We sell pool-care products online to owners of private pools in sunny regions.
We need a solar pool surface skimmer: a small self-driving boat that gathers leaves and pollen before they sink.

1. Volume is 60,000 a year. The landed cost should be 90 US dollars or less, tooling apart.
2. It measures no more than 620 x 540 x 240 mm when closed, in any setting, so that it ships as an ordinary parcel. It weighs no more than 6 kg, so that one person can lift it out.
3. It arrives ready to use and survives 0.8 m drops in its box, in any attitude. Nothing may open or come loose on the way.
4. It clears a path at least 180 mm wide at 8 m a minute or more.
5. It keeps debris of 0.25 mm and larger, and holds at least 3.5 litres, or 1 kg of wet leaves when lifted.
6. It works day and night on five hours of full sun, and for 30 hours from a full battery with no sun. There is no charging lead or port, as those come back corroded.
7. It uses the battery pack that we already stock: lithium-ion, 7.4 V, 4.4 Ah, 74 x 68 x 19 mm, 176 g. It answers our 915 MHz hand remote.
8. It finds its own way, turns within its own length and doesn't mark vinyl liners or tiles.
9. It lives in chlorinated or salt water and full sun, with a two-year warranty. Electrics are sealed to IP67.
10. The owner empties it without tools. Drive parts that wear are changed at home without touching wiring, so that we post a spare and don't take the boat back.
11. It carries one 3 inch chlorine tablet, 76 mm across and up to 28 mm thick.

---

**One watt to spend**

The pack holds 7.4 V x 4.4 Ah = 32.6 Wh. Thirty hours without sun leaves 1.09 W for everything, and that figure decides the layout.

One option is a single hull with a pump that draws surface water through a filter. A path 209 mm wide and 19 mm deep at 10 m a minute passes 0.66 litres a second. Lifting that by 30 mm takes 0.19 W of water power, or about 0.65 W from the battery at 30 % efficiency. That is over half the budget, so I let the boat's own way feed the filter. Two hulls carry a basket between them, and water runs in at the bow and out through mesh.

Drag at 10 m a minute (0.167 m/s) follows from the wetted front. Two hulls of 105 x 87 mm and a basket of 210 x 65 mm make 0.032 m2. With a drag coefficient of 1 that is 0.5 x 1000 x 0.167² x 0.032 = 0.45 N. I estimate 0.5 N from each of two propellers at 5 mN m and 600 rpm, so there is thrust in hand. One propeller with a rudder would be cheaper in motors, but it can't turn the boat on the spot and needs a servo. Two propellers 226 mm apart, run against each other, give about 0.5 x 0.226 = 0.11 N m of turning moment.

Three motors cruising at 0.04 A take 0.89 W, which leaves 0.2 W for the electronics. A full day uses about 26 Wh. The charger gives 1 A, so five hours of sun return 37 Wh. The lid is the largest flat area, and a 209 x 370 mm, 10 W panel fits on it.

**Getting leaves in and keeping them**

The boat floats with the water 87 mm above its feet. The basket's front edge is a dam at 68 mm, so 19 mm of water passes over it. Leaves would drift out again when the boat stops or reverses, so a paddle wheel lies across the mouth. It has four vanes of 34 mm radius that dip 13 mm. At 68 rpm the tips move at 0.24 m/s, faster than the boat's cruising 0.17 m/s.

The wheel must not block the basket, so it lifts out with it. Its 37-tooth gear meshes with a 17-tooth pinion beside the port hull and rolls off when the basket rises. A dog clutch on the axle would need a sideways move first. The mesh pushes back: at the 0.15 N m limit the tooth force is 0.15 / 0.0185 / cos 20° = 8.6 N, straight upward. Two legs under the lid hold the wheel's bearings down, and the lid's front skirt runs on round the latch to make one stiff beam.

The mesh is 200 um PP in a PP basket. A cup in its floor takes the tablet.

**Keeping water out of what matters**

Hollow sealed hulls would sink if a seam failed. I fill the hulls with closed-cell foam and let water in around it, so their joints are plain screws.

The circuit board and the pack sit in one dry box at the stern, with its joint 15 mm above the water. A 2 mm cord in a 1.5 mm groove seals it under 14 screws, and a membrane vent lets it breathe. Leads potted into the box would trail through every later step. Instead eleven sealed M8 sockets are fitted, the box is leak-tested, and each lead is plugged in from outside. The leads' holes in the hulls' inner walls are 11.5 mm, for a 10 mm plug. The stern switch moves a magnet past a potted reed switch, so no moving part of the switch passes a seal. An 82 mm aerial, a quarter wave at 915 MHz, lies under the plastic roof.

The propellers' shafts are 45 mm under water. A lip seal there could drag as much as the propeller's 5 mN m, and it wears. So the stator is potted in a pod, and the magnet rotor runs wet in a cartridge with its own shaft and two water-lubricated bushes. The owner twists the cartridge out by 24° and touches no wire.

The wheel needs far more torque at low speed, so it gets a 46:1 gear motor. Its shaft is 12 mm above the water, where a lip seal is acceptable.

**Structure, materials and tools**

One moulding for the whole boat, 570 x 484 mm, would need about 0.276 m2 x 30 MPa = 8.3 MN of clamping. A hull side of about 518 x 185 mm needs 2.9 MN. The cost aim therefore favours separate hulls, each a shell and an inner wall. The dry box ties them together at the stern and a beam at the bow. Rotational moulding at 20 minutes a hull would take 40,000 machine hours a year, so the hulls are injection moulded, mostly with 2.5 mm walls.

Sharing parts also saves tools, though the cost limit leaves these out. The motor pods and rub strips fit either side when turned over, and the four depth bars are alike.

The hull shells, lid and stern cover are ASA, which weathers better than ABS. Chlorine cracks acetal, so wet gears and bushes are PP and HDPE. Acetal stays in two small plates under the lid's hinge. Wet metal is 316 stainless.

For knocks, 5 kg at 0.25 m/s carries 0.16 J. Stopped in 3 mm, that peaks near 100 N. Three EPDM-tyred rollers on a turning star stand at each bow corner, and their post's shelf is carried by both the inner wall and the shell. The post stands 28 mm ahead of the bow's wall. A knock from ahead acts 17 mm above the middle of the ribbed shelf, so it bends the shelf by 1.7 N m whatever its length, which makes 28 MPa on a section modulus of 60 mm3. A knock from the side twists the shelf as well, and I estimate 50 MPa in all, against about 70 MPa that PP-GF30 bears once. For two years of knocks the shelf's fatigue must still be worked out, and its ribs deepened if it falls short. An EPDM strip runs along each side. Ultrasonic sensors at the bow look ahead.

**Assembly and service**

The dry box comes first, then the bow beam with latch, handle and front sensors. Each inner wall gets its pod, stern plate and bow cap, and to port the wheel drive, and is screwed to box and beam. Rollers, plugs and shell follow. Then come basket, lid, stern cover, cartridges, propellers and depth bars. For service the box's floor, with the battery, comes out through the basket's bay.

**Check against the brief**

- Cost: not costed. Parts, moulding, assembly and freight must be added up against 90 US dollars before release. Smaller presses and sensorless motors serve it.
- Size: met, at about 570 x 484 x 218 mm of the 620 x 540 x 240 allowed, with rollers at their widest and depth bars down.
- Mass: met, at an estimated 5.0 kg of 6.
- Drops: to be tested. The latch holds the lid, and ribs under the lid stand 0.5 mm above the basket's grip, so the basket can't fall out while the lid stays shut. The boat ships fully assembled, so it arrives ready to use.
- Path: met, as 180 mm is asked, with 209 mm between the basket's sides and about 201 mm of vane at the tips.
- Speed: to be tested; I expect 10 m a minute.
- Debris size: met, with 200 um mesh for 0.25 mm debris.
- Basket: to be tested. It holds about 4 litres to its rim, but the wheel must pack the leaves that high, and the 1 kg load is untried.
- Thirty hours and running on sun alone: to be tested, as both rest on estimates. At 1.09 W a new pack just lasts, with nothing over for ageing. Even electronics that drew nothing would make up for only 18 % of lost capacity, so the boat must cruise nearer 8 m a minute as the pack ages. Whether the pack stays cool enough to charge in full sun must be worked out too. There is no charging port.
- Pack and remote: the pack fits its cradle; radio range is to be tested.
- Turning and finding its way: to be tested.
- Marking: to be tested. Ahead, a roller reaches 282 to 292 mm from midlength as its star turns, and the hull's nose about 277 mm, so a roller always touches first. With the stars 10 mm further back, the nose could. The shell's lower edge rises to 91 mm there, to clear the post's screw, whose head reaches 89.4 mm.
- IP67, chlorine, salt, sun and two years: to be tested.
- Emptying without tools: met, with a finger latch and a lift-out basket.
- Home repair: met for the propeller drives, with a screwdriver and a key for the cartridge's notches, both posted with the spare (the key isn't drawn yet); missed for the wheel's gear motor and seal, which lie behind the hull shell to keep them dry. Before release the wheel drive must be made to draw out into the basket's bay as one sealed unit, without touching wiring, and the trough under its gears and the basket's ledge beside it must be reshaped to let it pass.
- Tablet: met, with a cup 81.6 mm across and 29.8 mm deep.

The model doesn't yet have the change called for under Home repair: its wheel drive still can't be drawn out into the basket's bay.

Three weak spots remain. At the current limit I estimate that the wheel's gear lifts 2.4 mm, and its teeth slip at 3.6; that lift must be measured, and the lid's beam stiffened if it is greater. Opening the lid afloat sinks the stern, by my estimate until the box's joint is 32 mm under, so the cord seal must hold there, and the leak test must cover that depth. The open lid is no handle: 10 N at its tip puts about 104 N on each stop. The strength of the lid's tails and their lugs has yet to be calculated, and they must be thickened if it is too low.

design.py (build123d, millimetres) builds the pieces and their assembly, and ends with product, the parts list, where each made piece names the folder of its shop programs. Its other words: bodies: what moves as one, the first standing still; joins: how the copies of a body hold; joints: a tree, each at 0 in the pose drawn; stops: copies that meet at the end of a range; couples: gears, screws, belts and cables; followers: pushed along until they touch; springs: their two ends; cables: drawn only; order: each copy with the way it comes from, and how far; show: about six seconds of the product at work; limbs: a latch, tab or flap that bends as part of its piece; yearly: how many are made in a year; spec: the ratings, loads, sizes and flows of such a product; drives: what moves each axis; tools: tool points with their payload; balances: it walks, flies, swims or balances. Part 1 of 4:

FILE: design.py
"""Solar pool surface skimmer: a twin-hull boat with two propellers, a paddle wheel and a lift-out basket.

x points to starboard, y forward, z up. Handed pieces are drawn for starboard and mirrored for port.
"""
import functools
import math

from build123d import *


# ---- Mouldings and their screws
WALL = 2.5
DRAFT, SLIGHT, PIN_DRAFT = 1, 0.7, 0.55  # the usual draft, that on ribs and deep cores, and that on core pins
GAP = 0.3
BOSS, PILOT, CLEAR = 6.6, 2.3, 3.2  # for 2.9 tapping screws
SMALL_BOSS, SMALL_PILOT, SMALL_CLEAR = 4.6, 1.7, 2.5  # for 2.2 tapping screws
NEST, NEST_DEEP = 10.2, 2.5  # the flared ring that locates the end of a boss

# ---- Lines of the hull: each is a fair curve through its values at y = -200, 0 and 200
STATION = 200
BEAM = (211, 229, 235)
SHOULDER_X, SHOULDER_Z = (187, 206.5, 220.5), (120.5, 122, 102.5)
KNEE_X, KNEE_Z = (157.5, 166, 170), (129, 132.5, 115.5)
RAIL_X, RAIL_Z = (124, 134.3, 139.7), (182, 183, 157.5)
CREST_X, CREST_RISE = (110, 117, 122), 7
INBOARD = 105  # the hull's body starts here, before it is trimmed to the inner wall
HULL_SIDE = [(-183, -8), (105, -8), (207, 4, 80), (232.5, 15.5, 6), (243, 64), (295, 66), (295, 200), (-150, 200), (-255, 171.5, 32)]
HULL_TAPER = 1.5
NOSE_SIDE = [(282, 40), (279.5, 97, 9), (252.5, 138, 60), (238.5, 151.5, 25), (190, 174), (190, 205), (380, 205), (380, 40)]  # what is cut away ahead
NOSE_X, NOSE_SWEEP, NOSE_BLEND = 178, 0.68, 9  # seen from above, the nose sweeps aft from here, at this slope
STERN_OPENING = [(100, 7.5), (178, 9, 30), (203, 19, 12), (201, 62, 120), (180, 110, 5), (100, 131)]
STERN_FLARE = [(100, 190), (119.3, 190), (148.8, 101), (148.8, 60), (100, 60)]
BOW_FLARE = [(100, 160), (138.3, 160), (151.5, 92.6, 10), (166, 92.3), (166, 80), (100, 80)]
ROLLER_NOTCH = [(211, 60), (300, 60), (300, 98), (268, 91), (252, 91), (250, 87), (211, 87)]  # it rises over the screw of the rollers' post
SLOT_X = (128, 158)  # the side slot flares from its throat to its mouth; its corners and crowns at both:
SLOT_THROAT = [(-142, 132.3), (20, 131.8), (180, 118.8), (180, 121.2), (158, 146), (20, 160.5), (-112, 164), (-142, 134.7)]
SLOT_MOUTH = [(-164, 130), (20, 131), (190, 116.3), (190, 120), (171, 147), (20, 164.5), (-140, 169), (-164, 133.7)]
EYE, EYE_D, EYE_Y = (171, 133), 24.5, 228  # the sensor barrel on the shoulder
LAMP = (195.5, 246)
STRIP_Y, STRIP_Z, STRIP_H, STRIP_PITCH = (-188, 222), 33.5, 6.8, 4
STRIP_TABS = (-170, -110, -45, 15, 80, 135, 205)
REAR_PIP, FRONT_PIP = -157, 138

# ---- Inner wall
WALL_X, STERN_X, RECESS_X = 126, 116, 146  # its three faces: amidships, beside the dry box, beside the propeller
STERN_Y, STEP_Y, RECESS_Y, ROOF_Z = -221, -121, -112, 83
RAIL_SCREWS, RAIL_SCREW_DROP, SPACER = (-188, -58, 54, 174), 10, 13.5
WELLS, WELL_Z, WELL_BOSS = (-70, 40, 175), 48, 16
LEDGES, LEDGE_LONG = (-75, 110), 26  # carry the basket
TRANSOM_SCREWS, BOW_SCREWS = ((-180, 28), (-195, 64)), ((191, 26), (191, 48))
GUARD_SCREW, COVER_SCREW = (-171, 12), (136, 83.3)
RAIL_HOLES, RAIL_HOLE_D = ((122, -163), (122, -148)), 4
GEAR_GUARD, GEAR_GUARD_X = [(110, 104), (110, 85.3, 6), (173.5, 85.3, 12), (173.5, 117)], 109  # a trough that keeps floating debris from the gears

# ---- Floats: the boat lies level at the waterline, which covers the propellers and the dam, and wets the paddle wheel
FLOAT_TOP, FLOAT_BOW = 102, 198
FOREFOOT, FOREFOOT_Z = {1: 62, -1: 80}, (70, 80)  # where the flat bottom ends on each side, and how the underside rises from there to the bow

# ---- Depth bars
SLEEVE_W, SLEEVE_D, SLEEVE_WALL, SLEEVE_Z = 22, 11.5, 2.5, 9.5
REAR_BAR, FRONT_BAR = (169.5, -222.5), (144, 214)
DETENT_Z, BAR_TRAVEL, DETENT_W, DETENT_H = 47, 25, 11, 7
BAR_PLAY, BAR_FACE, TONGUE_W, TONGUE_ROOT, TONGUE_BEND = 0.25, 2.4, 9.2, 19, 5.5
TRANSOM_GATE_X = 209.6  # a flat for the gate
TRANSOM_Y, TRANSOM_RAKE = -181.6, 0.4  # a plane 1.8 behind its aft face, at z = 0, and how far that leans aft for each mm of height
BOW_LINE = [(153, 209.5), (174, 223.5, 40), (202, 229, 60), (245, 227)]
SHELF_Z, BOW_FOOT_X = 59, 188
STAY_X, STAY_Z = 222, 38  # the bow cap's outboard web, which the shell's foremost boss passes through
BOW_OPENING = [(90, 198), (156.5, 200.5), (157.5, 208.2), (174, 218.5), (BOW_FOOT_X + GAP, 222), (BOW_FOOT_X + GAP, 225), (229, 225.8), (230, 290), (90, 290)]

# ---- Guide rollers
STAR, STAR_R, STAR_Z, STAR_T, STAR_TURN = (206.5, 257), 20, 61, 2, 3  # so far forward that a roller always touches before the nose
ROLLER_D, ROLLER_H, ROLLER_RIM, ROLLER_PIN, STAR_POST = 30.5, 20, 24, 6, 7.2  # the tyre as moulded; stretched on its hub it is 31 across
POST_TOP = STAR_Z + 2 * STAR_T + ROLLER_H + 1.2

# ---- Dry box
BOX_X, BOX_Y, BOX_Z, BOX_R, BOX_FLANGE = 103, (-208, STEP_Y), (102, 155), 8, 9.2  # its joint lies 15 above the waterline
BOX_SIDE_SCREWS = [(y, z) for y in (-197, -132) for z in (113, 143)]
BOX_REAR_SCREWS = [(x, z) for x in (-92, 92) for z in (120, 147)]
FLOOR_SCREWS = ([(x, BOX_Y[0] - 5.5) for x in (-76, -38, 0, 38, 76)] + [(x, BOX_Y[1] + 5.5) for x in (-70, -35, 0, 35, 70)]
                + [(s * (BOX_X + 1), y) for s in (1, -1) for y in (BOX_Y[0] - 2.5, BOX_Y[1] + 2.5)])  # none lies over a pod, propeller or guard
BOX_MID = sum(BOX_Y) / 2
FLOOR_T, PAN_Z, PACK_Z, CORD, CORD_GROOVE = 4, 92, 97.5, 2, (2.6, 1.5)
END_RIB_X, END_RIB_Z, END_RIB_WING = 104, 83, (26, 41)  # under each end of the floor; it slopes up between these distances from its middle
VENT, VENT_D = (-53, -182), 14
SOCKET, SOCKET_L, SOCKET_BACK, SOCKET_BORE, SOCKET_RING = 8, 9, 7, 6, 9  # sealed M8 panel socket: barrel, lengths outside and inside, bore, and bore of its O-ring
PLUG_D, PLUG_L, PLUG_WAY, LEAD, WIRE = 10, 37, 11.5, 2.5, 1.1  # every hole on a lead's way lets its plug through
SOCKET_PITCH, SOCKET_Z = 19, 115
SIDE_SOCKETS = {name: (BOX_MID + column * SOCKET_PITCH, SOCKET_Z + row * SOCKET_PITCH)
                for name, column, row in (("lamp", -1, 0), ("motor", 0, 0), ("wheel", 1, 0), ("horn", -1, 1), ("shoulder", 0, 1))}
REAR_SOCKETS = {"panel": (-57, 120), "reed": (57, 120)}
HORN_LEAD, LAMP_LEAD_X, LEAD_Z = (216, 134), 180, 107.5  # where the leads pass the inner wall and the bow cap, and run above the float
PACK = (74, 68, 19)  # four 18650 cells in a sleeve
STRAP_X, STRAP_Z = 46, PACK_Z + PACK[2] + 1
BOARD, BOARD_T, BOARD_CORNER, BOARD_Z, BOARD_HOLES = (150, 66), 1.6, 3, 138, (140, 56)  # it hangs face down under the roof
BOARD_PLUGS = {"battery": (-2.5, 27), "panel": (-40, 27), "reed": (22, -24), "port wheel": (-62, -26),  # pin 1 of each socket
               **{f"{hand} {name}": (s * x, y) for s, hand in ((1, "starboard"), (-1, "port"))
                  for name, x, y in (("motor", 67, -2.5), ("horn", 68, 11), ("shoulder", 68, -13), ("lamp", 59, 17))}}
AERIAL_PAD, AERIAL_L = (14, -28.5), 82  # a quarter wave at 915 MHz

# ---- Stern cover, switch and hinge
COVER_MIDDLE = [(-208, 190.5), (-268, 181, 34), (-280, 122, 45), (-254, 78, 34), (-208, 71)]
COVER_EDGE = [(-208, 190), (-261, 182, 30), (-255, 120, 45), (-246, 92, 18), (-208, 86)]
COVER_EDGE_X = 135
COVER_FRONT = [(122.2, 205), (122.2, 180, 12), (148, 102, 60), (148, 55)]
SCOOP_MOUTH = [(69, 155.5, 1), (86.2, 180, 3), (86.9, 191.5, 3), (76, 196, 12), (0, 198.2, 400)]
SCOOP_BACK = [(67, 157.5, 1), (85.6, 180, 3), (86.2, 186.8, 2), (75, 189.3, 12), (0, 190.6, 400)]
SCOOP_Y = (-268, -229.5)
TOP_SCREW, TOP_SEAT_Z = (108.5, -226), 183.3
SCOOP_SCREWS = [(x, 159) for x in (-64, 0, 64)]
GUARD = [(46, -222.2, 81, 40, 3), (52, -220.6, 68, 13, 3.4), (59, -216.5, 56, 5, 4.6), (73, -204, 32, 3.4, 8),  # x, y, z, across, along y
         (87, -191, 14, 3, 9), (104, -184, 6.5, 3, 9), (124, -181, 5, 3, 9), (145, -180, 5.5, 3, 9)]
SWITCH_Y, SWITCH_Z, SWITCH_TRAVEL, SWITCH_STUD = -270.5, 136, 15, 6
KNOB, KNOB_POCKET, KNOB_BEVEL = (31, 12, 7.5), (51, 13.4), (76, 22)
CARRIER_SIZE, FINGER_L, FINGER_T, FINGER_LIFT = (48, 20, 3), 20, 2, 1.4  # the detent
REED, REED_HOLES = (1.5, -260.5, 122.3), 16  # with the slider to port, the magnet's pole faces the reed 5 mm off its middle
MAGNET, MAGNET_AT = (5, 2), (14, -5)
HINGE, HINGE_PIN, KNUCKLE_X, KNUCKLE_Z, LID_OPEN = (-205, 181), 5, 98, 178.3, 100
CLAMP_SCREWS, CLAMP_T, CLAMP_X, CLAMP_Y = ((75, -211), (88, -198.5)), 3, (70, 93), (-216, -194)
KEEL_X, KEEL_Z, KEEL_END = 93.7, 171, -110  # the rib that carries each end of the knuckle into the deck
TAIL_L, TAIL_DROP = 23.5, 7  # its tail, from the hinge's axis: the open lid's stop
HINGE_BAR_Y, HINGE_BAR_WAIST, HINGE_BAR_FOOT = (STERN_Y + 0.2, STERN_Y + 3.6), 172, 113

# ---- Lid
PANEL, PANEL_Y, PANEL_T, PANEL_Z, PANEL_SLOPE = (209, 370), 2, 1.6, 171.3, 3.9
PANEL_TABS, SOLAR_CELL, SOLAR_CELLS, SEAM = (-117, -36, 44, 124), (39, 24), (5, 15), 1
WINDOW, WINDOW_Y, WINDOW_RIM = (229, 35), 5, 4
WINDOW_CLIPS, CLIP_W, CLIP_T, CLIP_L, CLIP_PLAY = (-81, -25, 31, 87), 10, 1.5, 6.2, 0.25
BARB_W, BARB_LAP, BARB_LAND, BARB_RAKE = 9.4, 0.6, 0.4, 0.15  # the barb's catch falls toward its tip by the rake, so it draws the window down on the panel
LID_FRONT, LID_EARS, LID_SKIRT_Z, LID_FLOOR = 208, 231, 136, 3.8
BAY_X, BAY_Y = 50.5, 184.5  # the skirt runs on round the latch's bay, clear of the beam's lugs and stops
BAY_WING = (62, 92)  # the bay's rear wall slopes up into the deck between these distances from the middle
LID_SLIP = 3.4  # it is fitted from this far aft, to pass under the latch
LID_CELL, LID_OPENING, LID_RIB, HONEYCOMB = 60, 50, 4.5, (93, -165, 163)  # the cells' pitch and openings, the ribs' depth, and how far the openings reach
JUNCTION, JUNCTION_D, JUNCTION_CAP, PANEL_LEAD_X = (79, -162), 21, 29, 52

# ---- Bow beam, latch, handle and horns
BEAM_Z, BEAM_REAR, BEAM_END, UPSTAND_Y = (110, 122), 186, 118, 233
BEAM_SCREWS = ((195, 116), (219, 116))
LATCH_PIVOT, LATCH_X, LATCH_Z, LATCH_REAR, LATCH_OPEN = (194, 131), 45, (125, 160), 190.5, 13
SPRING_Y, SPRING_D, SPRING_WIRE, SPRING_Z, SPRING_FREE = 201.3, 6, 0.7, (112, 130), 23
HANDLE_SECTION = [(239, 112.5), (267.5, 112.5), (267, 117, 3), (255, 138, 5), (240, 139.5, 4)]
HANDLE_BOW, HANDLE_HALF = 3, 101.2  # its middle stands this far ahead of its ends
HANDLE_SCREWS, HANDLE_SEAT_Z, HANDLE_WEB = ((-86, 249), (86, 249)), 122, (93.2, 96.6)
HORN, HORN_BORE = (121, 135), 27
HORN_FRONT = [(102.5, 110, 2), (147.7, 110, 2), (139, 153, 6), (127, 158, 14), (94.5, 154.5, 4)]
HORN_SIDE = [(200, 100), (269, 100), (269, 122, 5), (245, 152, 8), (235, 158), (235, 170), (200, 170)]
HORN_SCREWS = ((104, 147, UPSTAND_Y), (138, 118, 252))  # x, z and where the boss begins
SENSOR_D, SENSOR_FLANGE, SENSOR_Y = 16, 20.5, 241

# ---- Basket and paddle wheel
BASKET_WALL, BASKET_TOP, BASKET_FLOOR, BASKET_RIM, DAM_Z, BASKET_LIFT = 2.2, 120, 22, 122, 68, 170
BASKET_SIDE = [(-113, 136), (-106, BASKET_FLOOR, 8), (104, BASKET_FLOOR, 30), (180, 44, 14), (185, 136)]
BASKET_FRONT = [(108.6, 136), (104, BASKET_FLOOR, 8)]
CELL_PITCH, CELL_FLATS, CELL_Y, SLOT_PITCH = 38, 31, -58, 19
CUP_Y, CUP_D, CUP_TOP, CUP_LUGS = 36, 86, 54, (30, 150, 270)  # takes a 3 inch tablet, 76 across and up to 28 thick
GRIP_Y, GRIP_W, GRIP_TOP, GRIP_SCREW_X = 72, 34, 153, 115
WHEEL, WHEEL_R, WHEEL_X, VANES, HOOD_R = (150, 108), 34, 102, 4, 22
MODULE, GEAR_TEETH, PINION_TEETH, GEAR_X = 1, 37, 17, (112, 120)
GEAR_CENTRES, PINION_DIP = MODULE * (GEAR_TEETH + PINION_TEETH) / 2, 20  # the pinion lies aft of the gear, clear above the water
PINION = (WHEEL[0] - GEAR_CENTRES * math.cos(math.radians(PINION_DIP)), WHEEL[1] - GEAR_CENTRES * math.sin(math.radians(PINION_DIP)))
SHAFT, FLAT = 4, 3.5  # every shaft, and its size across the flat
BUSH_D, BUSH_L, BUSH_FLANGE, BUSH_SEAT_X = 7, 5, 9, 107.3
STUB_L, STUB_HEAD, STUB_KNURL = 30, (6.5, 1.2), 11
GEARMOTOR_D, GEARMOTOR_X, GEARMOTOR_BOSS = 25, (WALL_X + 2 * WALL, 171), 7  # 25 mm gear motor
GEARMOTOR_HOLES, GEARMOTOR_TAP = [(-8.5, 0), (8.5, 0)], 5  # its two M3 holes
SEAL_D, SEAL_L, SEAL_X, SEAL_HUB = 8, 3, 124.2, 11.4  # lip seal 4x8x3
CAN_END, PLUG_RISE = GEARMOTOR_X[1] + 13, 20
CAN_EARS = [(22.5 * math.cos(math.radians(a)), 22.5 * math.sin(math.radians(a))) for a in (30, 150, 270)]

# ---- Propeller drives; places along the shaft are the product's y
PROP, PROP_D, HUB_D, HUB_Y, PROP_PITCH, BLADES = (113, 42), 62, 21, (-207, -188), 66, 3
PROP_TURN = {1: 156, -1: 90}
POD_D, POD_Y, POD_SHOULDER, COLLAR_D = 35.6, (-174, -124), -164, 29
POD_SCREWS, POD_LEAD_Y, POD_SLOT, BAYONET_TURN = (-155.5, -143.5), -131.5, 3.4, 24
POD_RING = 11  # the radius of the O-ring whose friction keeps the cartridge turned home
STATOR_D, STATOR_BORE, STATOR_Y, MAGNET_D = 28.6, 16.4, (-161.5, -139), 11.6
SHAFT_Y, SHAFT_FLAT_L, SHAFT_TAP, SHAFT_CHAMFER = (-202, -130), 10, 6, 0.3
BUSH_Y = (-180, -135)  # the seats of the two bushes' flanges


# ---- Sketching aids. An outline is a list of corners (u, v) or (u, v, radius), seen along an axis:
# along x it is (y, z), along y (x, z), along z (x, y).
def point(axis, u, v, w):
    return Vector({"x": (w, u, v), "y": (u, w, v), "z": (u, v, w)}[axis])


def fair(line, y):
    aft, middle, fore = line
    t = y / STATION
    return middle + (fore - aft) / 2 * t + ((fore + aft) / 2 - middle) * t * t


def lean(degrees):
    return math.tan(math.radians(degrees))


def rectangle(u0, u1, v0, v1, radius=0):
    return [(u0, v0, radius), (u1, v0, radius), (u1, v1, radius), (u0, v1, radius)]


def centred(centre, width, height, radius=0):
    return rectangle(centre[0] - width / 2, centre[0] + width / 2, centre[1] - height / 2, centre[1] + height / 2, radius)


def hexagon(u, v, flats):
    return [(u + flats / math.sqrt(3) * math.sin(k * math.pi / 3), v + flats / math.sqrt(3) * math.cos(k * math.pi / 3)) for k in range(6)]


def symmetric(half):
    """A half outline and its mirror image."""
    return half + [(-c[0], *c[1:]) for c in reversed(half) if c[0]]


def corner_ways(corners):
    """Each corner with its radius, and the directions that lead into it and out of it."""
    spots = [Vector(*c[:2]) for c in corners]
    return [(p, c[2] if len(c) > 2 else 0, (p - a).normalized(), (b - p).normalized())
            for c, a, p, b in zip(corners, spots[-1:] + spots, spots, spots[1:] + spots[:1])]


def inset(corners, by):
    """The outline moved inward; outward if by is negative."""
    ways = corner_ways(corners)
    hand = math.copysign(1, sum(a[0].cross(b[0]).Z for a, b in zip(ways, ways[1:] + ways[:1])))
    moved = []
    for p, radius, into, out in ways:
        q = p + Vector(-into.Y - out.Y, into.X + out.X) * (hand * by / (1 + into.dot(out)))
        moved.append((q.X, q.Y, radius and max(radius - by * math.copysign(1, hand * into.cross(out).Z), 0.3)))
    return moved


def outline(corners, axis, at):
    """The closed wire of lines and arcs."""
    arcs = []
    for p, radius, into, out in corner_ways(corners):
        half = math.acos(max(-1, min(1, into.dot(out)))) / 2
        run = radius * math.tan(half)
        spots = [p - into * run, p + (out - into).normalized() * (radius / math.cos(half) - radius), p + out * run] if radius else [p]
        arcs.append([point(axis, s.X, s.Y, at) for s in spots])
    edges = []
    for arc, following in zip(arcs, arcs[1:] + arcs[:1]):
        if len(arc) == 3:
            edges.append(Edge.make_three_point_arc(*arc))
        if (following[0] - arc[-1]).length > 1e-6:
            edges.append(Edge.make_line(arc[-1], following[0]))
    return Wire(edges)


def prism(corners, axis, start, end, draft=0):
    """The outline at start, extruded to end; it narrows on the way by the draft."""
    if not draft:
        return Solid.extrude(Face(outline(corners, axis, start)), point(axis, 0, 0, end - start))
    return Solid.make_loft([outline(corners, axis, start), outline(inset(corners, abs(end - start) * lean(draft)), axis, end)], ruled=True)


def waisted(corners, axis, start, parting, end, draft):
    """The outline at the mould's parting; it narrows toward both ends."""
    return Solid.make_loft([outline(inset(corners, abs(at - parting) * lean(draft)), axis, at) for at in (start, parting, end)], ruled=True)


def rod(centre, diameter, axis, start, end, draft=0):
    """A boss, pin or hole of that diameter at start."""
    base, length = Plane(point(axis, *centre, start), z_dir=point(axis, 0, 0, end - start)), abs(end - start)
    if not draft:
        return Solid.make_cylinder(diameter / 2, length, base)
    return Solid.make_cone(diameter / 2, diameter / 2 - length * lean(draft), length, base)


def pilot(centre, axis, start, end, diameter=PILOT):
    """The cored hole for a tapping screw that enters at start."""
    return rod(centre, diameter + 0.15, axis, start, end, PIN_DRAFT)


def nest(centre, axis, start, end):
    """A ring on a wall, flared toward its end, in which a boss seats."""
    return rod(centre, NEST, axis, start, end, DRAFT) - rod(centre, BOSS + 0.3, axis, start, end, -10)


def block(x0, x1, y0, y1, z0, z1):
    return Solid.make_box(x1 - x0, y1 - y0, z1 - z0, Plane((x0, y0, z0)))


def turned(profile, axis):
    """A profile of (radius, place along the axis), revolved."""
    wire = {"x": outline([(c[1], c[0], *c[2:]) for c in profile], "z", 0), "y": outline(profile, "z", 0), "z": outline(profile, "y", 0)}[axis]
    return Solid.revolve(Face(wire), 360, Axis((0, 0, 0), point(axis, 0, 0, 1)))


def both(*solids):
    """The features, and their mirror images on the port side."""
    return [*solids, *(s.mirror(Plane.YZ) for s in solids)]


def d_hole(axis, start, end, play, draft=0):
    """The bore for a shaft with a flat."""
    flat = prism(rectangle(-SHAFT, SHAFT, -SHAFT, FLAT - SHAFT / 2 + play / 2), axis, start, end, draft)
    return rod((0, 0), SHAFT + play, axis, start, end, draft) & flat


def keyed(diameter, start, end):
    """A connector's barrel, nose or hole along z, with the flat that clocks it."""
    return rod((0, 0), diameter, "z", start, end) & block(-diameter, diameter, -diameter, diameter / 2 - 0.5, start, end)


def to_port(piece):
    with BuildPart() as mirrored:
        add(piece.mirror(Plane.YZ))
    return mirrored.part


# ---- Hulls
STRIP_SIDE = rectangle(*STRIP_Y, -STRIP_H / 2, STRIP_H / 2, 2.2)


def hull_section(y):
    beam, rail_x, rail_z = fair(BEAM, y), fair(RAIL_X, y), fair(RAIL_Z, y)
    return [(INBOARD, 1.9), (beam - 34, 3.6, 50), (beam + 1.2, 15, 15), (beam - 1.8, 60, 170),
            (fair(SHOULDER_X, y), fair(SHOULDER_Z, y), 7), (fair(KNEE_X, y), fair(KNEE_Z, y), 6),
            (rail_x + 20, rail_z - 6, 5), (rail_x + 14, rail_z - 0.3, 5), (INBOARD, rail_z + 0.6)]


def nose_sweep(x):
    return (x - INBOARD) * lean(HULL_TAPER) + NOSE_SWEEP / 2 * (x - NOSE_X + math.hypot(x - NOSE_X, NOSE_BLEND))


def hull_loft(depth):
    return Solid.make_loft([outline(inset(hull_section(y), depth), "y", y) for y in (-260, -120, 20, 160, 300)])


@functools.cache
def hull_body(depth=0):
    """The hull's skin, or what lies that far inside it."""
    with BuildPart() as body:
        add(hull_loft(depth))
        add(prism(inset(HULL_SIDE, depth), "x", INBOARD - 5, 250, HULL_TAPER), mode=Mode.INTERSECT)
        add(Solid.make_loft([Pos(Y=-nose_sweep(x + depth / 3)) * outline(inset(NOSE_SIDE, -depth), "x", x) for x in range(100, 251, 15)]), mode=Mode.SUBTRACT)
    return body.part


def end_rim(body, is_end):
    """The edges along which the hull's skin meets the faces of one end."""
    edges = [e for f in body.faces() if is_end(f.bounding_box()) for e in f.edges()]
    return [e for e in edges if edges.count(e) == 1 and e.center().X > INBOARD + 1 and e.bounding_box().size.X < 100]


@functools.cache
def hull_skin():
    """The hull with its edges rounded at the raked stern and round the bow."""
    with BuildPart() as skin:
        add(hull_body())
        fillet(end_rim(skin.part, lambda box: box.max.Y < -170), 4)
        fillet(end_rim(skin.part, lambda box: box.min.Y > 200 and box.max.Z > 90), 4)
    return skin.part


def side_slot(grow=0, reach=(120, 200)):
    """The long opening under the hull's rail."""
    wires = []
    for x in reach:
        t = (x - SLOT_X[0]) / (SLOT_X[1] - SLOT_X[0])
        corners = [(a[0] + (b[0] - a[0]) * t, a[1] + (b[1] - a[1]) * t) for a, b in zip(SLOT_THROAT, SLOT_MOUTH)]
        p = [point("x", y, z, x) for y, z, _ in inset(corners, -grow)]
        wires.append(Wire([edge for k in (0, 4) for edge in (Edge.make_three_point_arc(*p[k:k + 3]), Edge.make_line(p[k + 2], p[k + 3]), Edge.make_line(p[k + 3], p[4 - k]))]))
    return Solid.make_loft(wires, ruled=True)


def plan_band(line, offset, ends, to_x, z0, z1):
    """What lies between a line of the hull, seen from above, and a plane x."""
    curve = [Vector(fair(line, y) + offset, y, z0) for y in (ends[0], sum(ends) / 2, ends[1])]
    back = [curve[2], Vector(to_x, ends[1], z0), Vector(to_x, ends[0], z0), curve[0]]
    wire = Wire([Edge.make_three_point_arc(*curve), *(Edge.make_line(a, b) for a, b in zip(back, back[1:]))])
    return Solid.extrude(Face(wire), (0, 0, z1 - z0))


def eye_barrel(depth):
    """The sensor barrel on the shoulder; its top and bottom run back to the wall, so that it leaves the mould sideways."""
    x, z, r = *EYE, EYE_D / 2
    section = inset([(150, z - r - 0.7), (x + r, z - r, r - 0.4), (x + r, z + r, r - 0.4), (150, z + r + 0.7)], depth)
    return prism(section, "y", 172, 240) & prism(rectangle(160, EYE_Y + 1 - depth, 100, 160), "x", 140, 200, HULL_TAPER)


def rail_screws():
    """Each with its place and the face of the inner wall that it bears on."""
    return [((y, fair(RAIL_Z, y) - RAIL_SCREW_DROP), STERN_X if y < STEP_Y else WALL_X) for y in RAIL_SCREWS]


def wells():
    """Each with its place and the x at which the shell's boss begins."""
    return [((y, WELL_Z), round(fair(BEAM, y)) - WELL_BOSS) for y in WELLS]


def roller_ramp(depth):
    """The dent in the side that leads into the rollers' notch; it leans with the side."""
    def plan(z, x):
        return outline([(x + 0.2 - depth, 175), (x - 3.6 - depth, 222), (262, 222), (262, 175)], "z", z)
    leaning = Solid.make_loft([plan(55, 232.4), plan(74, 228.6), plan(93, 222.6)])
    return leaning & prism(rectangle(183.5 - depth, 216, 60.2 - depth, 86.8 + depth), "x", 260, 200, SLIGHT)


@functools.cache
def make_hull_shell():
    edge = WALL_X + WALL + GAP
    with BuildPart() as room:
        add(hull_body(WALL))
        add(eye_barrel(WALL))
        add(side_slot(WALL), mode=Mode.SUBTRACT)
        add(rod(EYE, SENSOR_FLANGE + 0.5 + 2 * WALL, "y", EYE_Y - 5, 275) & prism(rectangle(EYE_Y - 3.7, 280, 100, 170), "x", 190, 150, DRAFT), mode=Mode.SUBTRACT)
        add(roller_ramp(WALL), mode=Mode.SUBTRACT)
        add([rod(at, BOSS, "x", face + SPACER, 165, -DRAFT) for at, face in rail_screws()], mode=Mode.SUBTRACT)
        add([rod(at, BOSS, "x", x, 245, -DRAFT) for at, x in wells()], mode=Mode.SUBTRACT)
    with BuildPart() as shell:
        add(hull_skin())
        add(eye_barrel(0))
        add(prism(centred((REAR_PIP, 2), 7, 4, 1.95), "x", RECESS_X + WALL + GAP, RECESS_X + 14, SLIGHT))
        add(prism(centred((FRONT_PIP, 2), 8, 4, 1), "x", WALL_X + WALL + GAP, WALL_X + 14, SLIGHT))  # flat for the gate
        add(side_slot(), mode=Mode.SUBTRACT)
        add(roller_ramp(0), mode=Mode.SUBTRACT)
        add(room.part, mode=Mode.SUBTRACT)
        # The inboard edge follows the lid, the inner wall, the stern cover and the horn
        add(plan_band(RAIL_X, 0, (-262, 262), 90, 137, 200), mode=Mode.SUBTRACT)
        add(prism([(90, -270), (118, -270), (118, -152), (edge, -150), (edge, 300), (90, 300)], "z", -5, 141), mode=Mode.SUBTRACT)
        add(prism([(90, -200), (RECESS_X + WALL + GAP, -200), (RECESS_X + WALL + GAP, RECESS_Y + 3), (90, RECESS_Y + 40)], "z", -5, 40), mode=Mode.SUBTRACT)
        add(prism(STERN_FLARE, "y", -270, -205), mode=Mode.SUBTRACT)
        add(prism(BOW_FLARE, "y", 215, 290), mode=Mode.SUBTRACT)
        # Openings for the transom, the bow cap and the rollers
        add(prism(STERN_OPENING, "y", -250, -175), mode=Mode.SUBTRACT)
        add(prism(BOW_OPENING, "z", -5, 70), mode=Mode.SUBTRACT)
        add(prism(ROLLER_NOTCH, "x", 260, 120, SLIGHT), mode=Mode.SUBTRACT)
        # Seats of the sensor, the lamp and the rub strip
        add([rod(EYE, SENSOR_FLANGE + 0.5, "y", EYE_Y - 1, 280, -0.6), rod(EYE, SENSOR_D + 0.2, "y", EYE_Y - 5, EYE_Y)], mode=Mode.SUBTRACT)
        add(rod(LAMP, 8, "z", 96, 110), mode=Mode.SUBTRACT)
        add(plan_band(BEAM, -0.9, (STRIP_Y[0] - 2, STRIP_Y[1] + 2), 250, 0, 60) & Pos(Z=STRIP_Z) * prism(inset(STRIP_SIDE, -0.1), "x", 190, 245), mode=Mode.SUBTRACT)
        add([prism(centred((y, STRIP_Z), 8.2, 3.2), "x", fair(BEAM, y) - 5, 245) for y in STRIP_TABS], mode=Mode.SUBTRACT)
        add([pilot(at, "x", face + SPACER, fair(RAIL_X, at[0]) + 18) for at, face in rail_screws()], mode=Mode.SUBTRACT)
        add([pilot(at, "x", x, x + WELL_BOSS - 3.5) for at, x in wells()], mode=Mode.SUBTRACT)
    return shell.part


def make_port_hull_shell():
    return to_port(make_hull_shell())


def wall_faces(depth):
    """All that lies outboard of the inner wall's three faces."""
    with BuildPart() as faces:
        add(block(WALL_X + depth, 170, -240, 240, -10, 200))
        add(prism(rectangle(-235, STEP_Y - depth, 60, 195), "x", WALL_X + 5, STERN_X + depth, HULL_TAPER))
        roof = [(-245, -15), (RECESS_Y + depth, -15), (RECESS_Y + depth, ROOF_Z + depth - 0.3), (-245, ROOF_Z + depth - 0.3)]
        flared = [(-245, -15), (RECESS_Y + depth + 24, -15), (RECESS_Y + depth + 24, ROOF_Z + depth + 0.4), (-245, ROOF_Z + depth + 0.4)]
        add(Solid.make_loft([outline(roof, "x", RECESS_X + depth), outline(flared, "x", 105 + depth)], ruled=True), mode=Mode.SUBTRACT)
    return faces.part


def wall_side(drop=0):
    """The inner wall's outline; its top lies under the lid's edge."""
    def wire(x, shrink):
        top = [point("x", y, fair(RAIL_Z, y) - 2 - drop - shrink, x) for y in (-196, 15, 226)]
        rest = inset([(226, 150), (226, 109), (199.5, 109), (199.5, 9), (176, 2.5), (TRANSOM_Y - 1, 2.5), (TRANSOM_Y - TRANSOM_RAKE * 76, 76),
                      (STERN_Y - 0.1, 78), (STERN_Y - 0.1, 160.5), (-196, 160.5), (-196, 170)], shrink)
        p = [point("x", y, z, x) for y, z, _ in rest[1:-1]]
        top[0].Y, top[2].Y = p[-1].Y, p[0].Y
        p = [top[2], *p, top[0]]
        return Wire([Edge.make_three_point_arc(*top), *(Edge.make_line(a, b) for a, b in zip(p, p[1:]))])
    return Solid.make_loft([wire(110, 0.8), wire(160, -0.4)], ruled=True)


@functools.cache
def make_inner_wall():
    back = WALL_X + WALL
    with BuildPart() as wall:
        add(wall_faces(0) - wall_faces(WALL))
        add(block(STERN_X + 1, 145, -200, 230, 140, 200) & wall_faces(1) & plan_band(RAIL_X, -GAP, (-262, 262), 90, 130, 200) - wall_side(WALL))
        add(prism([(128, ROOF_Z - 1.8), (RECESS_X + 1, ROOF_Z - 2.2), (RECESS_X + 1, ROOF_Z + 1), (128, ROOF_Z + 1)], "y", -225, -205) & prism(rectangle(-230, -208, 70, 95), "x", 150, 125, 2))
        add(wall_side(), mode=Mode.INTERSECT)
        add(side_slot(0.2, (120, 135)) & block(110, 140, STEP_Y + 4, 200, 100, 200), mode=Mode.SUBTRACT)
        # Ledges and guide ribs for the basket
        for y in LEDGES:
            add(prism(rectangle(y - LEDGE_LONG / 2, y + LEDGE_LONG / 2, BASKET_TOP - 2 * WALL - 0.3, BASKET_TOP - WALL + 0.05), "x", WALL_X, 112, 0.6))
            add(prism(rectangle(y - 1.2, y + 1.2, BASKET_TOP - WALL - 1, BASKET_TOP + 3), "x", WALL_X, BASKET_RIM - 4, DRAFT))
        (aft, aft_top), (fore, fore_top) = GEAR_GUARD[0], GEAR_GUARD[-1]
        trough = inset([(aft, 125), *GEAR_GUARD[1:3], (fore, 125)], 2)
        add(prism([*GEAR_GUARD, (fore - 4, fore_top), (aft + 4, aft_top)], "x", WALL_X, GEAR_GUARD_X, 0.6) - prism(trough, "x", WALL_X, GEAR_GUARD_X - 1, -0.6))
        # Nests for the bosses of the dry box, bow beam, pod, transom and bow cap
        pod_screws = [(y, PROP[1]) for y in POD_SCREWS]
        for spots, face, way in ((BOX_SIDE_SCREWS, STERN_X, -1), (BEAM_SCREWS, WALL_X, -1), (pod_screws, RECESS_X, -1), (TRANSOM_SCREWS, RECESS_X + WALL, 1), (BOW_SCREWS, back, 1)):
            add([nest(at, "x", face, face + way * NEST_DEEP) for at in spots])
        # Spacers and wells for the shell's screws; each well ends in a nest
        for at, face in rail_screws():
            add(rod(at, BOSS + 0.4, "x", face + 1, face + SPACER, DRAFT))
            add(rod(at, CLEAR, "x", face, face + SPACER, -PIN_DRAFT), mode=Mode.SUBTRACT)
        for at, x in wells():
            add([rod(at, 11, "x", x, WALL_X + 1, -DRAFT), nest(at, "x", x, x + NEST_DEEP)])
            add([rod(at, 7, "x", x - WALL, WALL_X - 1, -DRAFT), rod(at, CLEAR, "x", x - WALL - 1, x)], mode=Mode.SUBTRACT)
        add(rod(GUARD_SCREW, BOSS, "x", RECESS_X + 1, RECESS_X + 9, DRAFT))
        add(pilot(GUARD_SCREW, "x", RECESS_X, RECESS_X + 9), mode=Mode.SUBTRACT)
        add(rod(COVER_SCREW, SMALL_PILOT, "y", STERN_Y - 1, STERN_Y + 9), mode=Mode.SUBTRACT)
        add([rod(at, CLEAR, "x", STERN_X, STERN_X + WALL) for at in BOX_SIDE_SCREWS], mode=Mode.SUBTRACT)
        add([rod(at, PLUG_WAY, "x", STERN_X, STERN_X + WALL) for name, at in SIDE_SOCKETS.items() if name != "wheel"], mode=Mode.SUBTRACT)
        add([rod(at, RAIL_HOLE_D, "z", 175, 190) for at in RAIL_HOLES], mode=Mode.SUBTRACT)
        add([rod(at, CLEAR, "x", WALL_X, back) for at in (*BEAM_SCREWS, *BOW_SCREWS)], mode=Mode.SUBTRACT)
        add([rod(at, CLEAR, "x", RECESS_X, RECESS_X + WALL) for at in (*TRANSOM_SCREWS, *pod_screws)], mode=Mode.SUBTRACT)
        add([rod((POD_LEAD_Y, PROP[1]), PLUG_WAY, "x", RECESS_X, RECESS_X + WALL), rod(HORN_LEAD, PLUG_WAY, "x", WALL_X, back)], mode=Mode.SUBTRACT)
    return wall.part


def make_port_inner_wall():
    """The mirror image, with the holes for the paddle wheel's drive and its plug"""
    with BuildPart() as wall:
        add(make_inner_wall().mirror(Plane.YZ))
        for spots, size in (([(0, 0)], SEAL_HUB + 0.2), (GEARMOTOR_HOLES, 7), (CAN_EARS, CLEAR)):
            add([rod((PINION[0] + u, PINION[1] + v), size, "x", -WALL_X, -WALL_X - WALL) for u, v in spots], mode=Mode.SUBTRACT)
        add(rod(SIDE_SOCKETS["wheel"], PLUG_WAY, "x", -STERN_X, -STERN_X - WALL), mode=Mode.SUBTRACT)
    return wall.part


def float_body(side):
    """Closed-cell foam below the leads. It is full at the waterline, and its forefoot is cut away to set the trim"""
    foot = FOREFOOT[side]
    profile = [(-174, 0), (foot, 0), (foot, FOREFOOT_Z[0], 10), (FLOAT_BOW, FOREFOOT_Z[1]), (FLOAT_BOW, FLOAT_TOP), (-214, FLOAT_TOP)]
    with BuildPart() as foam:
        add(prism(profile, "x", WALL_X + WALL + GAP, 245, DRAFT))
        add(hull_body(WALL + 0.8), mode=Mode.INTERSECT)
        # Room for the propeller's recess, the transom's web and the motor's lead
        add(prism([(120, -220), (153, -220), (153, RECESS_Y + 4), (120, RECESS_Y + 24)], "z", -5, 110), mode=Mode.SUBTRACT)
        add(prism([(-220, -5), (-158, -5), (-188, 76), (-220, 76)], "x", 150, 161, 2), mode=Mode.SUBTRACT)
        add(prism([(-124, 34), (-124, 62), (-150, 106), (-173, 106), (-141, 55), (-139, 34)], "x", 150, 164, 2), mode=Mode.SUBTRACT)
        add([rod(at, 15, "x", WALL_X, 245, DRAFT) for at, _ in wells()[:2]], mode=Mode.SUBTRACT)
        add(prism(rectangle(-200, 200, STRIP_Z - 4, STRIP_Z + 4), "x", 195, 245, -2) & plan_band(BEAM, -7.5, (-200, 200), 250, 0, 60), mode=Mode.SUBTRACT)
        add(roller_ramp(WALL + 1), mode=Mode.SUBTRACT)
        if side < 0:  # room for the flange of the wheel's drive, and for its can and plug
            add([prism(centred(PINION, 54, 58), "x", 125, 145, 2), prism(centred(PINION, 52, 38), "x", 125, 207, 2)], mode=Mode.SUBTRACT)
    return foam.part


def make_float():
    return float_body(1)


def make_port_float():
    return to_port(float_body(-1))


def make_rub_strip():
    """A ribbed fender with barbed tabs; turned over, it fits the other side."""
    count = int((STRIP_Y[1] - STRIP_Y[0]) / STRIP_PITCH)
    ribs = [(STRIP_Y[0] + (k + f) * STRIP_PITCH + 1, out) for k in range(count) for f, out in ((0, 1.8), (0.2, 2.5), (0.55, 2.5), (0.75, 1.8))]
    face = [(fair(BEAM, y) + out, y) for y, out in [(STRIP_Y[0] - 1, 1.6), *ribs, (STRIP_Y[1] + 1, 1.6)]]
    with BuildPart() as strip:
        add(prism(STRIP_SIDE, "x", 200, 245))
        add(prism([*face, (190, face[-1][1]), (190, face[0][1])], "z", -5, 5), mode=Mode.INTERSECT)
        add(plan_band(BEAM, -0.85, (STRIP_Y[0] - 2, STRIP_Y[1] + 2), 250, -5, 5), mode=Mode.INTERSECT)
        for y in STRIP_TABS:
            barb = [(0, -4), (-3, -4), (-3, -4.7), (-6, -3), (-6, 3), (-3, 4.7), (-3, 4), (0, 4)]
            add(prism([(fair(BEAM, y + v) + u, y + v) for u, v in barb], "z", -1.5, 1.5))
    return strip.part


def sleeve(depth, top, waist=None):
    """A depth bar's sleeve, or the channel in it; its windows face -y. Above a waist it narrows again."""
    section = inset(rectangle(-SLEEVE_W / 2, SLEEVE_W / 2, 0, SLEEVE_D, 3), depth)
    if waist:
        return waisted(inset(section, (SLEEVE_Z - waist) * lean(SLIGHT)), "z", SLEEVE_Z, waist, top, SLIGHT)
    mouth = Face(outline(inset(section, (SLEEVE_Z - top) * lean(SLIGHT))[::-1], "z", top))
    return Solid.extrude_taper(mouth, (0, 0, SLEEVE_Z - top), SLIGHT)


def detent_windows(reach=-3):
    return [prism(centred((0, z), DETENT_W, DETENT_H, 1), "y", SLEEVE_WALL + 0.5, reach, -DRAFT) for z in (DETENT_Z, DETENT_Z - BAR_TRAVEL)]


REAR_SLEEVE, FRONT_SLEEVE = Pos(*REAR_BAR), Pos(*FRONT_BAR) * Rot(Z=180)


def transom_slab(front, back, taper=0):
    """Between two planes parallel to the transom's aft face, measured forward from it; the front one may close in toward the inner wall."""
    def side(x, front):
        return outline([(TRANSOM_Y + d - TRANSOM_RAKE * z, z) for d, z in ((back, 0), (front, 0), (front, 126), (back, 126))], "x", x)
    return Solid.make_loft([side(145, front - 70 * lean(taper)), side(215, front)], ruled=True)


@functools.cache
def make_transom():
    """The raked black plate that closes a hull astern, with the rear depth bar's sleeve."""
    edge, web_x = RECESS_X + WALL + GAP, RECESS_X + WALL + 8
    with BuildPart() as transom:
        add(REAR_SLEEVE * sleeve(0, 115))
        add(REAR_SLEEVE * prism(rectangle(-SLEEVE_W / 2 - 0.3, SLEEVE_W / 2 + 0.3, 7, 50), "z", 20, 115, -SLIGHT))
        add(transom_slab(3, -60), mode=Mode.INTERSECT)
        add(transom_slab(5, 1.8, SLIGHT))
        add(prism(rectangle(web_x - 1, web_x + 2.2, -225, -170), "z", 0, 72, SLIGHT) & transom_slab(19, 3))
        add(hull_loft(WALL + GAP), mode=Mode.INTERSECT)
        add([prism(rectangle(100, edge, -250, -150), "z", 0, 130, -SLIGHT), prism(rectangle(-200, -160, 0, 6.1), "x", 175, 140, -DRAFT)], mode=Mode.SUBTRACT)
        add(block(TRANSOM_GATE_X, 220, -210, -170, 0, 60), mode=Mode.SUBTRACT)
        add([rod(at, BOSS, "x", RECESS_X + WALL, web_x + 1, -DRAFT) for at in TRANSOM_SCREWS])
        add(REAR_SLEEVE * sleeve(SLEEVE_WALL, 130), mode=Mode.SUBTRACT)
        add(REAR_SLEEVE * prism(rectangle(-8.8, 8.8, SLEEVE_D + 0.7, 45), "z", 22.2, 130, -SLIGHT) & transom_slab(8, -60), mode=Mode.SUBTRACT)
        add(REAR_SLEEVE * prism(rectangle(-9.4, 9.4, 6.5, 20), "z", 58, 130, -SLIGHT), mode=Mode.SUBTRACT)
        add([REAR_SLEEVE * w for w in detent_windows()], mode=Mode.SUBTRACT)
        add([pilot(at, "x", RECESS_X + WALL, web_x + 3) for at in TRANSOM_SCREWS], mode=Mode.SUBTRACT)
    return transom.part


def make_port_transom():
    return to_port(make_transom())

@functools.cache
def make_bow_cap():
    """The black bow: a rounded wall, the shelf with the rollers' post, the wall behind them, and the front depth bar's sleeve.
    The shelf spans from a web on the inner wall to a web on the shell's foremost boss, so that both take the rollers' knocks."""
    web_x, under, stay, boss = WALL_X + WALL + 8, SHELF_Z - WALL, STAY_X + 2.8, (WELLS[-1], WELL_Z)
    with BuildPart() as cap:
        add(prism(BOW_LINE + [(245, 170), (BOW_LINE[0][0], 170)], "z", SHELF_Z, -1, SLIGHT))
        add(prism(inset(BOW_LINE + [(260, 226), (260, 150), (120, 150), (120, 187.5)], 3.1), "z", under, -2, -SLIGHT), mode=Mode.SUBTRACT)
        add([block(100, 260, 150, 207, under, SHELF_Z), prism(rectangle(100, 156.2, 150, 220), "z", SLEEVE_Z, -2, -DRAFT)], mode=Mode.SUBTRACT)
        add(prism(rectangle(152, 218, 207, 210), "z", SHELF_Z, 107, SLIGHT))
        add([block(220.5, 260, 190, 216, 50, 60), prism(centred((LAMP_LEAD_X, 208), 8, 10), "z", 101, 110, -5)], mode=Mode.SUBTRACT)
        add(prism([(web_x + 1.2, 185.5), (200, 185.5), (STAY_X - 2, boss[0] - 8.5), (stay + 0.5, boss[0] - 8.5), (stay + 0.5, 217), (156, 208), (web_x + 1.2, 204)], "z", under, SHELF_Z))
        add(prism(rectangle(STAY_X, stay, boss[0] - 8, 226), "z", under + 1, STAY_Z, SLIGHT))
        add(hull_body(WALL + GAP) + (hull_body() & block(140, BOW_FOOT_X, 200, 240, -5, 30)), mode=Mode.INTERSECT)
        add(prism(rectangle(STAR[0] - 9, STAR[0] + 9, 220, STAR[1] + 10, 5), "z", under, SHELF_Z))
        gusset = prism([(220, under + 1), (220, under - 4), (STAR[1] - 6, under - 4), (STAR[1] + 6, under + 1)], "x", 190, 225)
        add([prism(rectangle(STAR[0] + u - 1.2, STAR[0] + u + 1.2, 226.6, STAR[1] + reach), "z", under, under - 5, DRAFT) & gusset for u, reach in ((-6.5, 3), (0, -2.4), (6.5, 3))])
        add([rod(STAR, 9.6, "z", SHELF_Z, STAR_Z - 0.2), rod(STAR, STAR_POST, "z", SHELF_Z, POST_TOP, SLIGHT)])
        add([rod(STAR, 3.4, "z", under, POST_TOP - 12.5, DRAFT), pilot(STAR, "z", POST_TOP, POST_TOP - 10.5)], mode=Mode.SUBTRACT)
        add(FRONT_SLEEVE * sleeve(0, 108, SHELF_Z))
        add(waisted([(WALL_X + 0.3, 200.2), (135, 203.3), (135, 206.3), (WALL_X + 0.3, 203.2)], "z", 12, SHELF_Z, 108, SLIGHT))
        add(prism(rectangle(web_x, web_x + 2.6, 186, 204), "z", SHELF_Z, 18, SLIGHT))
        add([rod(at, BOSS, "x", WALL_X + WALL, web_x + 1, -DRAFT) for at in BOW_SCREWS])
        add(FRONT_SLEEVE * sleeve(SLEEVE_WALL, 110), mode=Mode.SUBTRACT)
        add([FRONT_SLEEVE * w for w in detent_windows()], mode=Mode.SUBTRACT)
        add([pilot(at, "x", WALL_X + WALL, web_x + 3) for at in BOW_SCREWS], mode=Mode.SUBTRACT)
        add(rod(boss, BOSS + 0.3, "x", STAY_X - 0.2, stay + 1, -4), mode=Mode.SUBTRACT)
    return cap.part


def make_port_bow_cap():
    return to_port(make_bow_cap())


def make_depth_bar():
    """A channel with a foot; the button on its sprung tongue catches in either window of the sleeve."""
    half, face = SLEEVE_W / 2 - SLEEVE_WALL - BAR_PLAY, SLEEVE_WALL + BAR_PLAY
    back, top = SLEEVE_D - face, DETENT_Z + 5
    with BuildPart() as bar:
        add(prism(rectangle(-half, half, SLEEVE_Z - 1, top), "y", face, back, SLIGHT))
        add(prism(rectangle(-TONGUE_W / 2 - 0.5, TONGUE_W / 2 + 0.5, SLEEVE_Z - 0.5, top + 2), "y", face + BAR_FACE, back + 1, -DRAFT), mode=Mode.SUBTRACT)
        add([block(x - 0.5, x + 0.5, 0, face + BAR_FACE, TONGUE_ROOT, top + 1) for x in (-TONGUE_W / 2, TONGUE_W / 2)], mode=Mode.SUBTRACT)
        add(waisted(rectangle(-SLEEVE_W / 2 - 0.5, SLEEVE_W / 2 + 0.5, SLEEVE_Z - 1.8, SLEEVE_Z), "y", 0, face, SLEEVE_D + 1.5, SLIGHT))
        add(prism(centred((0, DETENT_Z), TONGUE_W - 1.2, DETENT_H - 0.5, 1.5), "y", face, face - 2.2, 8))
    return bar.part


@functools.cache
def make_lamp_lens():
    """A ribbed clear strip that wraps the bow, with a socket for the lamp beneath."""
    def side(x, skew, rise):
        ribs = [(y + u, 106.7 - (y - 232) * 0.16 + rise - v) for y in range(256, 236, -2) for u, v in ((1, 0), (0, 0.45))]
        corners = [(231 + skew / 2, 95), (258 + skew, 89), (267 + skew, 89.6), (266 + skew, 101.4 + rise - skew / 6, 4), *ribs, (236, 106 + rise), (232 + skew / 2, 106.3 + rise)]
        return outline(corners, "x", x)
    strip = Solid.make_loft([side(LAMP[0] - 7, 5, 1.6), side(LAMP[0] + 7, -5, -1.6)], ruled=True)
    with BuildPart() as lens:
        add(strip)
        add(prism(centred((LAMP[0], 250), 11.6, 60), "z", 85, 112, DRAFT), mode=Mode.INTERSECT)
        add(Pos(0, 0.05, 0.05) * hull_skin(), mode=Mode.SUBTRACT)
        add(rod(LAMP, 7.4, "z", 104, 95, DRAFT) & strip)
        add(rod(LAMP, 3.1, "z", 95, 101.5, DRAFT), mode=Mode.SUBTRACT)
    return lens.part


def make_port_lamp_lens():
    return to_port(make_lamp_lens())


# ---- Guide rollers
def star_plate(hole):
    with BuildPart() as plate:
        with BuildSketch():
            with PolarLocations(STAR_R / 2, 3):
                SlotCenterToCenter(STAR_R, 11)
            Circle(hole / 2, mode=Mode.SUBTRACT)
        extrude(amount=STAR_T)
    return plate.part


def make_roller_star():
    top = STAR_T + ROLLER_H + 1
    with BuildPart() as star:
        add(star_plate(STAR_POST + 0.4))
        with PolarLocations(STAR_R, 3):
            add(turned([(0, 1), (ROLLER_PIN / 2 + 1.3, 1), (ROLLER_PIN / 2 + 1.3, STAR_T + 0.3), (ROLLER_PIN / 2, STAR_T + 0.3),
                        (ROLLER_PIN / 2 - 0.3, top), (1.9, top), (1.9, top + STAR_T - 0.4), (1.5, top + STAR_T), (0, top + STAR_T)], "z"))
            add(rod((0, 0), 3, "z", 0, top - 3, DRAFT), mode=Mode.SUBTRACT)
    return star.part


def make_star_cap():
    with BuildPart() as cap:
        add(star_plate(STAR_POST - 0.1))
        with Locations((0, 0, STAR_T)), PolarLocations(STAR_R, 3):
            Hole(1.95)
    return cap.part


def make_roller_hub():
    h, r, bore = ROLLER_H / 2, ROLLER_RIM / 2, ROLLER_PIN / 2 + 0.2
    half = [(bore, 0), (bore + 0.2, h), (bore + 1.7, h), (bore + 1.9, 1), (r - 2, 1), (r - 1.8, h), (r - 0.2, h), (r, 0)]
    with BuildPart() as hub:
        add(turned(half + [(u, -v) for u, v in half[-2:0:-1]], "z"))
    return hub.part


def make_roller_tyre():
    """A rubber ring with a diamond tread, stretched over its hub."""
    rows, points, h, r, bore = 6, 44, ROLLER_H / 2, ROLLER_D / 2, ROLLER_RIM / 2 - 0.35
    def ring(radius, depth, row, z):
        return Wire.make_polygon([Vector(radius - depth * ((k + row) % 2), 0, z).rotate(Axis.Z, 360 * k / points) for k in range(points)])
    with BuildPart() as tyre:
        tread = [ring(r, 0.7, row, (h - 2) * (2 * row / rows - 1)) for row in range(rows + 1)]
        add(Solid.make_loft([ring(r - 2, 0, 0, -h), *tread, ring(r - 2, 0, 0, h)], ruled=True))
        add(turned([(0, -h), (bore - 0.2, -h), (bore, 0), (bore - 0.2, h), (0, h)], "z"), mode=Mode.SUBTRACT)
    return tyre.part


# ---- Dry box
BOX_PLAN = rectangle(-BOX_X, BOX_X, *BOX_Y, BOX_R)
CORD_LINE = inset(BOX_PLAN, 0.8)


def hinge_bar_faces(z):
    """The y of the hinge bar's aft and forward faces at that height."""
    thinned = (HINGE_BAR_WAIST - z) * lean(PIN_DRAFT)
    return HINGE_BAR_Y[0] + thinned, HINGE_BAR_Y[1] - thinned


def box_entries():
    """Each socket's seat on the inside of the wall, with z pointing out and y up; the wheel's is to port."""
    inside = lambda z: WALL + (z - BOX_Z[0]) * lean(DRAFT)
    seats = {f"{hand} {name}": ((s * (BOX_X - inside(z)), y, z), (s, 0, 0))
             for s, hand in ((1, "starboard"), (-1, "port")) for name, (y, z) in SIDE_SOCKETS.items() if s < 0 or name != "wheel"}
    seats |= {name: ((x, BOX_Y[0] + inside(z), z), (0, -1, 0)) for name, (x, z) in REAR_SOCKETS.items()}
    return {name: Location(Plane(at, x_dir=(-out[1], out[0], 0), z_dir=out)) for name, (at, out) in seats.items()}


def socket_hole(reach=WALL + 1):
    return keyed(SOCKET + 0.3, -1, reach)


def make_dry_box():
    """The stern housing, open underneath; it ties the two hulls together."""
    foot, top = BOX_Z
    with BuildPart() as box:
        add(prism(BOX_PLAN, "z", foot, top, DRAFT))
        fillet(box.faces().sort_by(Axis.Z)[-1].edges(), 4)
        add(prism(inset(BOX_PLAN, -BOX_FLANGE), "z", foot, foot + WALL))
        add(Solid.make_loft([outline(inset(BOX_PLAN, -BOX_FLANGE), "z", foot + WALL), outline(inset(BOX_PLAN, 1), "z", foot + WALL + 0.3)], ruled=True))
        add([rod(at, BOSS, "z", foot + 1, foot + 10, DRAFT) for at in FLOOR_SCREWS])
        add(both(*(rod(at, BOSS, "x", STERN_X, BOX_X - 2, -DRAFT) for at in BOX_SIDE_SCREWS)))
        add([rod(at, BOSS, "y", hinge_bar_faces(at[1])[1], BOX_Y[0] + 2, -DRAFT) for at in BOX_REAR_SCREWS])
        add(prism(inset(BOX_PLAN, WALL), "z", foot, top - WALL, DRAFT), mode=Mode.SUBTRACT)
        add([pilot(at, "z", foot, foot + 10) for at in FLOOR_SCREWS], mode=Mode.SUBTRACT)
        add(both(*(pilot(at, "x", STERN_X, BOX_X - 0.5) for at in BOX_SIDE_SCREWS)), mode=Mode.SUBTRACT)
        add([pilot(at, "y", hinge_bar_faces(at[1])[1], BOX_Y[0]) for at in BOX_REAR_SCREWS], mode=Mode.SUBTRACT)
        add([seat * socket_hole() for seat in box_entries().values()], mode=Mode.SUBTRACT)
        for at in board_posts():
            add(rod(at, BOSS, "z", BOARD_Z, top - WALL + 0.5, -DRAFT))
            add(pilot(at, "z", BOARD_Z, top - WALL - 1), mode=Mode.SUBTRACT)
        with Locations((*VENT, top)):
            Hole(SOCKET / 2 + 0.15, WALL)
    return box.part


def board_posts():
    return [(sx * BOARD_HOLES[0] / 2, BOX_MID + sy * BOARD_HOLES[1] / 2) for sx in (-1, 1) for sy in (-1, 1)]


def make_box_floor():
    """A pan that closes the dry box on a cord seal, and carries the battery on two ribs; it comes out through the basket's bay"""
    foot, low, floor_z = BOX_Z[0], BOX_Z[0] - FLOOR_T, PAN_Z + WALL
    with BuildPart() as floor:
        add(prism(inset(BOX_PLAN, -BOX_FLANGE), "z", foot, low, DRAFT))
        add([prism(inset(BOX_PLAN, WALL), "z", low, PAN_Z, DRAFT), prism(inset(BOX_PLAN, WALL + GAP), "z", foot, foot + 1.5, 15)])
        add(prism(inset(BOX_PLAN, 2 * WALL), "z", floor_z, foot + 5, -DRAFT), mode=Mode.SUBTRACT)
        add(prism(inset(CORD_LINE, -CORD_GROOVE[0] / 2), "z", foot, foot - CORD_GROOVE[1]) - prism(inset(CORD_LINE, CORD_GROOVE[0] / 2), "z", foot + 1, low), mode=Mode.SUBTRACT)
        # A rib under each end keeps the cord squeezed between the corner screws
        knee, reach = END_RIB_WING
        wings = prism([(BOX_MID + y, z) for y, z in symmetric([(knee, END_RIB_Z), (reach, low)])], "x", BOX_X, STERN_X)
        add(both(prism(rectangle(END_RIB_X, END_RIB_X + WALL, *BOX_Y), "z", low, END_RIB_Z, SLIGHT) & wings))
        cradle = centred((0, BOX_MID), PACK[0] + 0.6, PACK[1] + 0.6, 2)
        add(prism(inset(cradle, -1.7), "z", floor_z, PACK_Z + 7, DRAFT) - prism(cradle, "z", floor_z, PACK_Z + 8, -DRAFT))
        add([prism(centred((0, BOX_MID + y), PACK[0] + 2, 1.6), "z", floor_z, PACK_Z) for y in (-20, 20)])
        for at in ((-STRAP_X, BOX_MID), (STRAP_X, BOX_MID)):
            add(rod(at, BOSS, "z", STRAP_Z, floor_z, -DRAFT))
            add([pilot(at, "z", STRAP_Z, STRAP_Z - 9), rod(at, 4, "z", PAN_Z, STRAP_Z - 11, DRAFT)], mode=Mode.SUBTRACT)
        with Locations(*((*at, foot) for at in FLOOR_SCREWS)):
            Hole(CLEAR / 2, FLOOR_T)
    return floor.part


def make_box_seal():
    """A ring of silicone cord"""
    path = outline(CORD_LINE, "z", 0)
    with BuildPart() as seal:
        add(Solid.sweep(Face(Wire.make_circle(CORD / 2, Plane(path @ 0, z_dir=path % 0))), path))
    return seal.part


def make_battery_strap():
    with BuildPart() as strap:
        with BuildSketch():
            SlotCenterToCenter(2 * STRAP_X, 16)
            with GridLocations(2 * STRAP_X, 0, 2, 1):
                Circle(CLEAR / 2, mode=Mode.SUBTRACT)
        extrude(amount=WALL)
        add([block(-38, 38, y - 0.8, y + 0.8, WALL, WALL + 1.8) for y in (-6, 6)])
    return strap.part


def make_battery():
    with BuildPart() as pack:
        with BuildSketch(Plane.XZ):
            with Locations((0, PACK[2] / 2)):
                with GridLocations((PACK[0] - PACK[2]) / 3, 0, 4, 1):
                    Circle(PACK[2] / 2)
                Rectangle(PACK[0] - PACK[2], PACK[2] - 5)
        extrude(amount=PACK[1] / 2, both=True)
    return pack.part


def make_battery_pad():
    with BuildPart() as pad:
        Box(66, 14, 1.5, align=(Align.CENTER, Align.CENTER, Align.MAX))
    return pad.part


def make_main_board():
    with BuildPart() as board:
        with BuildSketch():
            RectangleRounded(*BOARD, BOARD_CORNER)
            with GridLocations(*BOARD_HOLES, 2, 2):
                Circle(CLEAR / 2, mode=Mode.SUBTRACT)
        extrude(amount=BOARD_T)
    return board.part


def ring_flange():
    """The flange of a socket or vent, below z = 0, with the groove for its O-ring."""
    bore, outside = SOCKET_RING / 2, SOCKET_RING / 2 + 1.3
    return turned([(0, -WALL), (VENT_D / 2, -WALL), (VENT_D / 2, 0), (outside, 0), (outside, -0.75), (bore, -0.75), (bore, 0), (0, 0)], "z")


def make_socket():
    """It goes in from inside, so that its wires and their plug pass no hole; the flange bears on z = 0"""
    with BuildPart() as socket:
        add([ring_flange(), keyed(SOCKET, 0, SOCKET_L), rod((0, 0), SOCKET + 1, "z", -WALL, -SOCKET_BACK)])
        add([keyed(SOCKET_BORE, 2, SOCKET_L), rod((0, 0), SOCKET_BORE + 0.6, "z", SOCKET_L, SOCKET_L - 0.4, 45)], mode=Mode.SUBTRACT)
    return socket.part
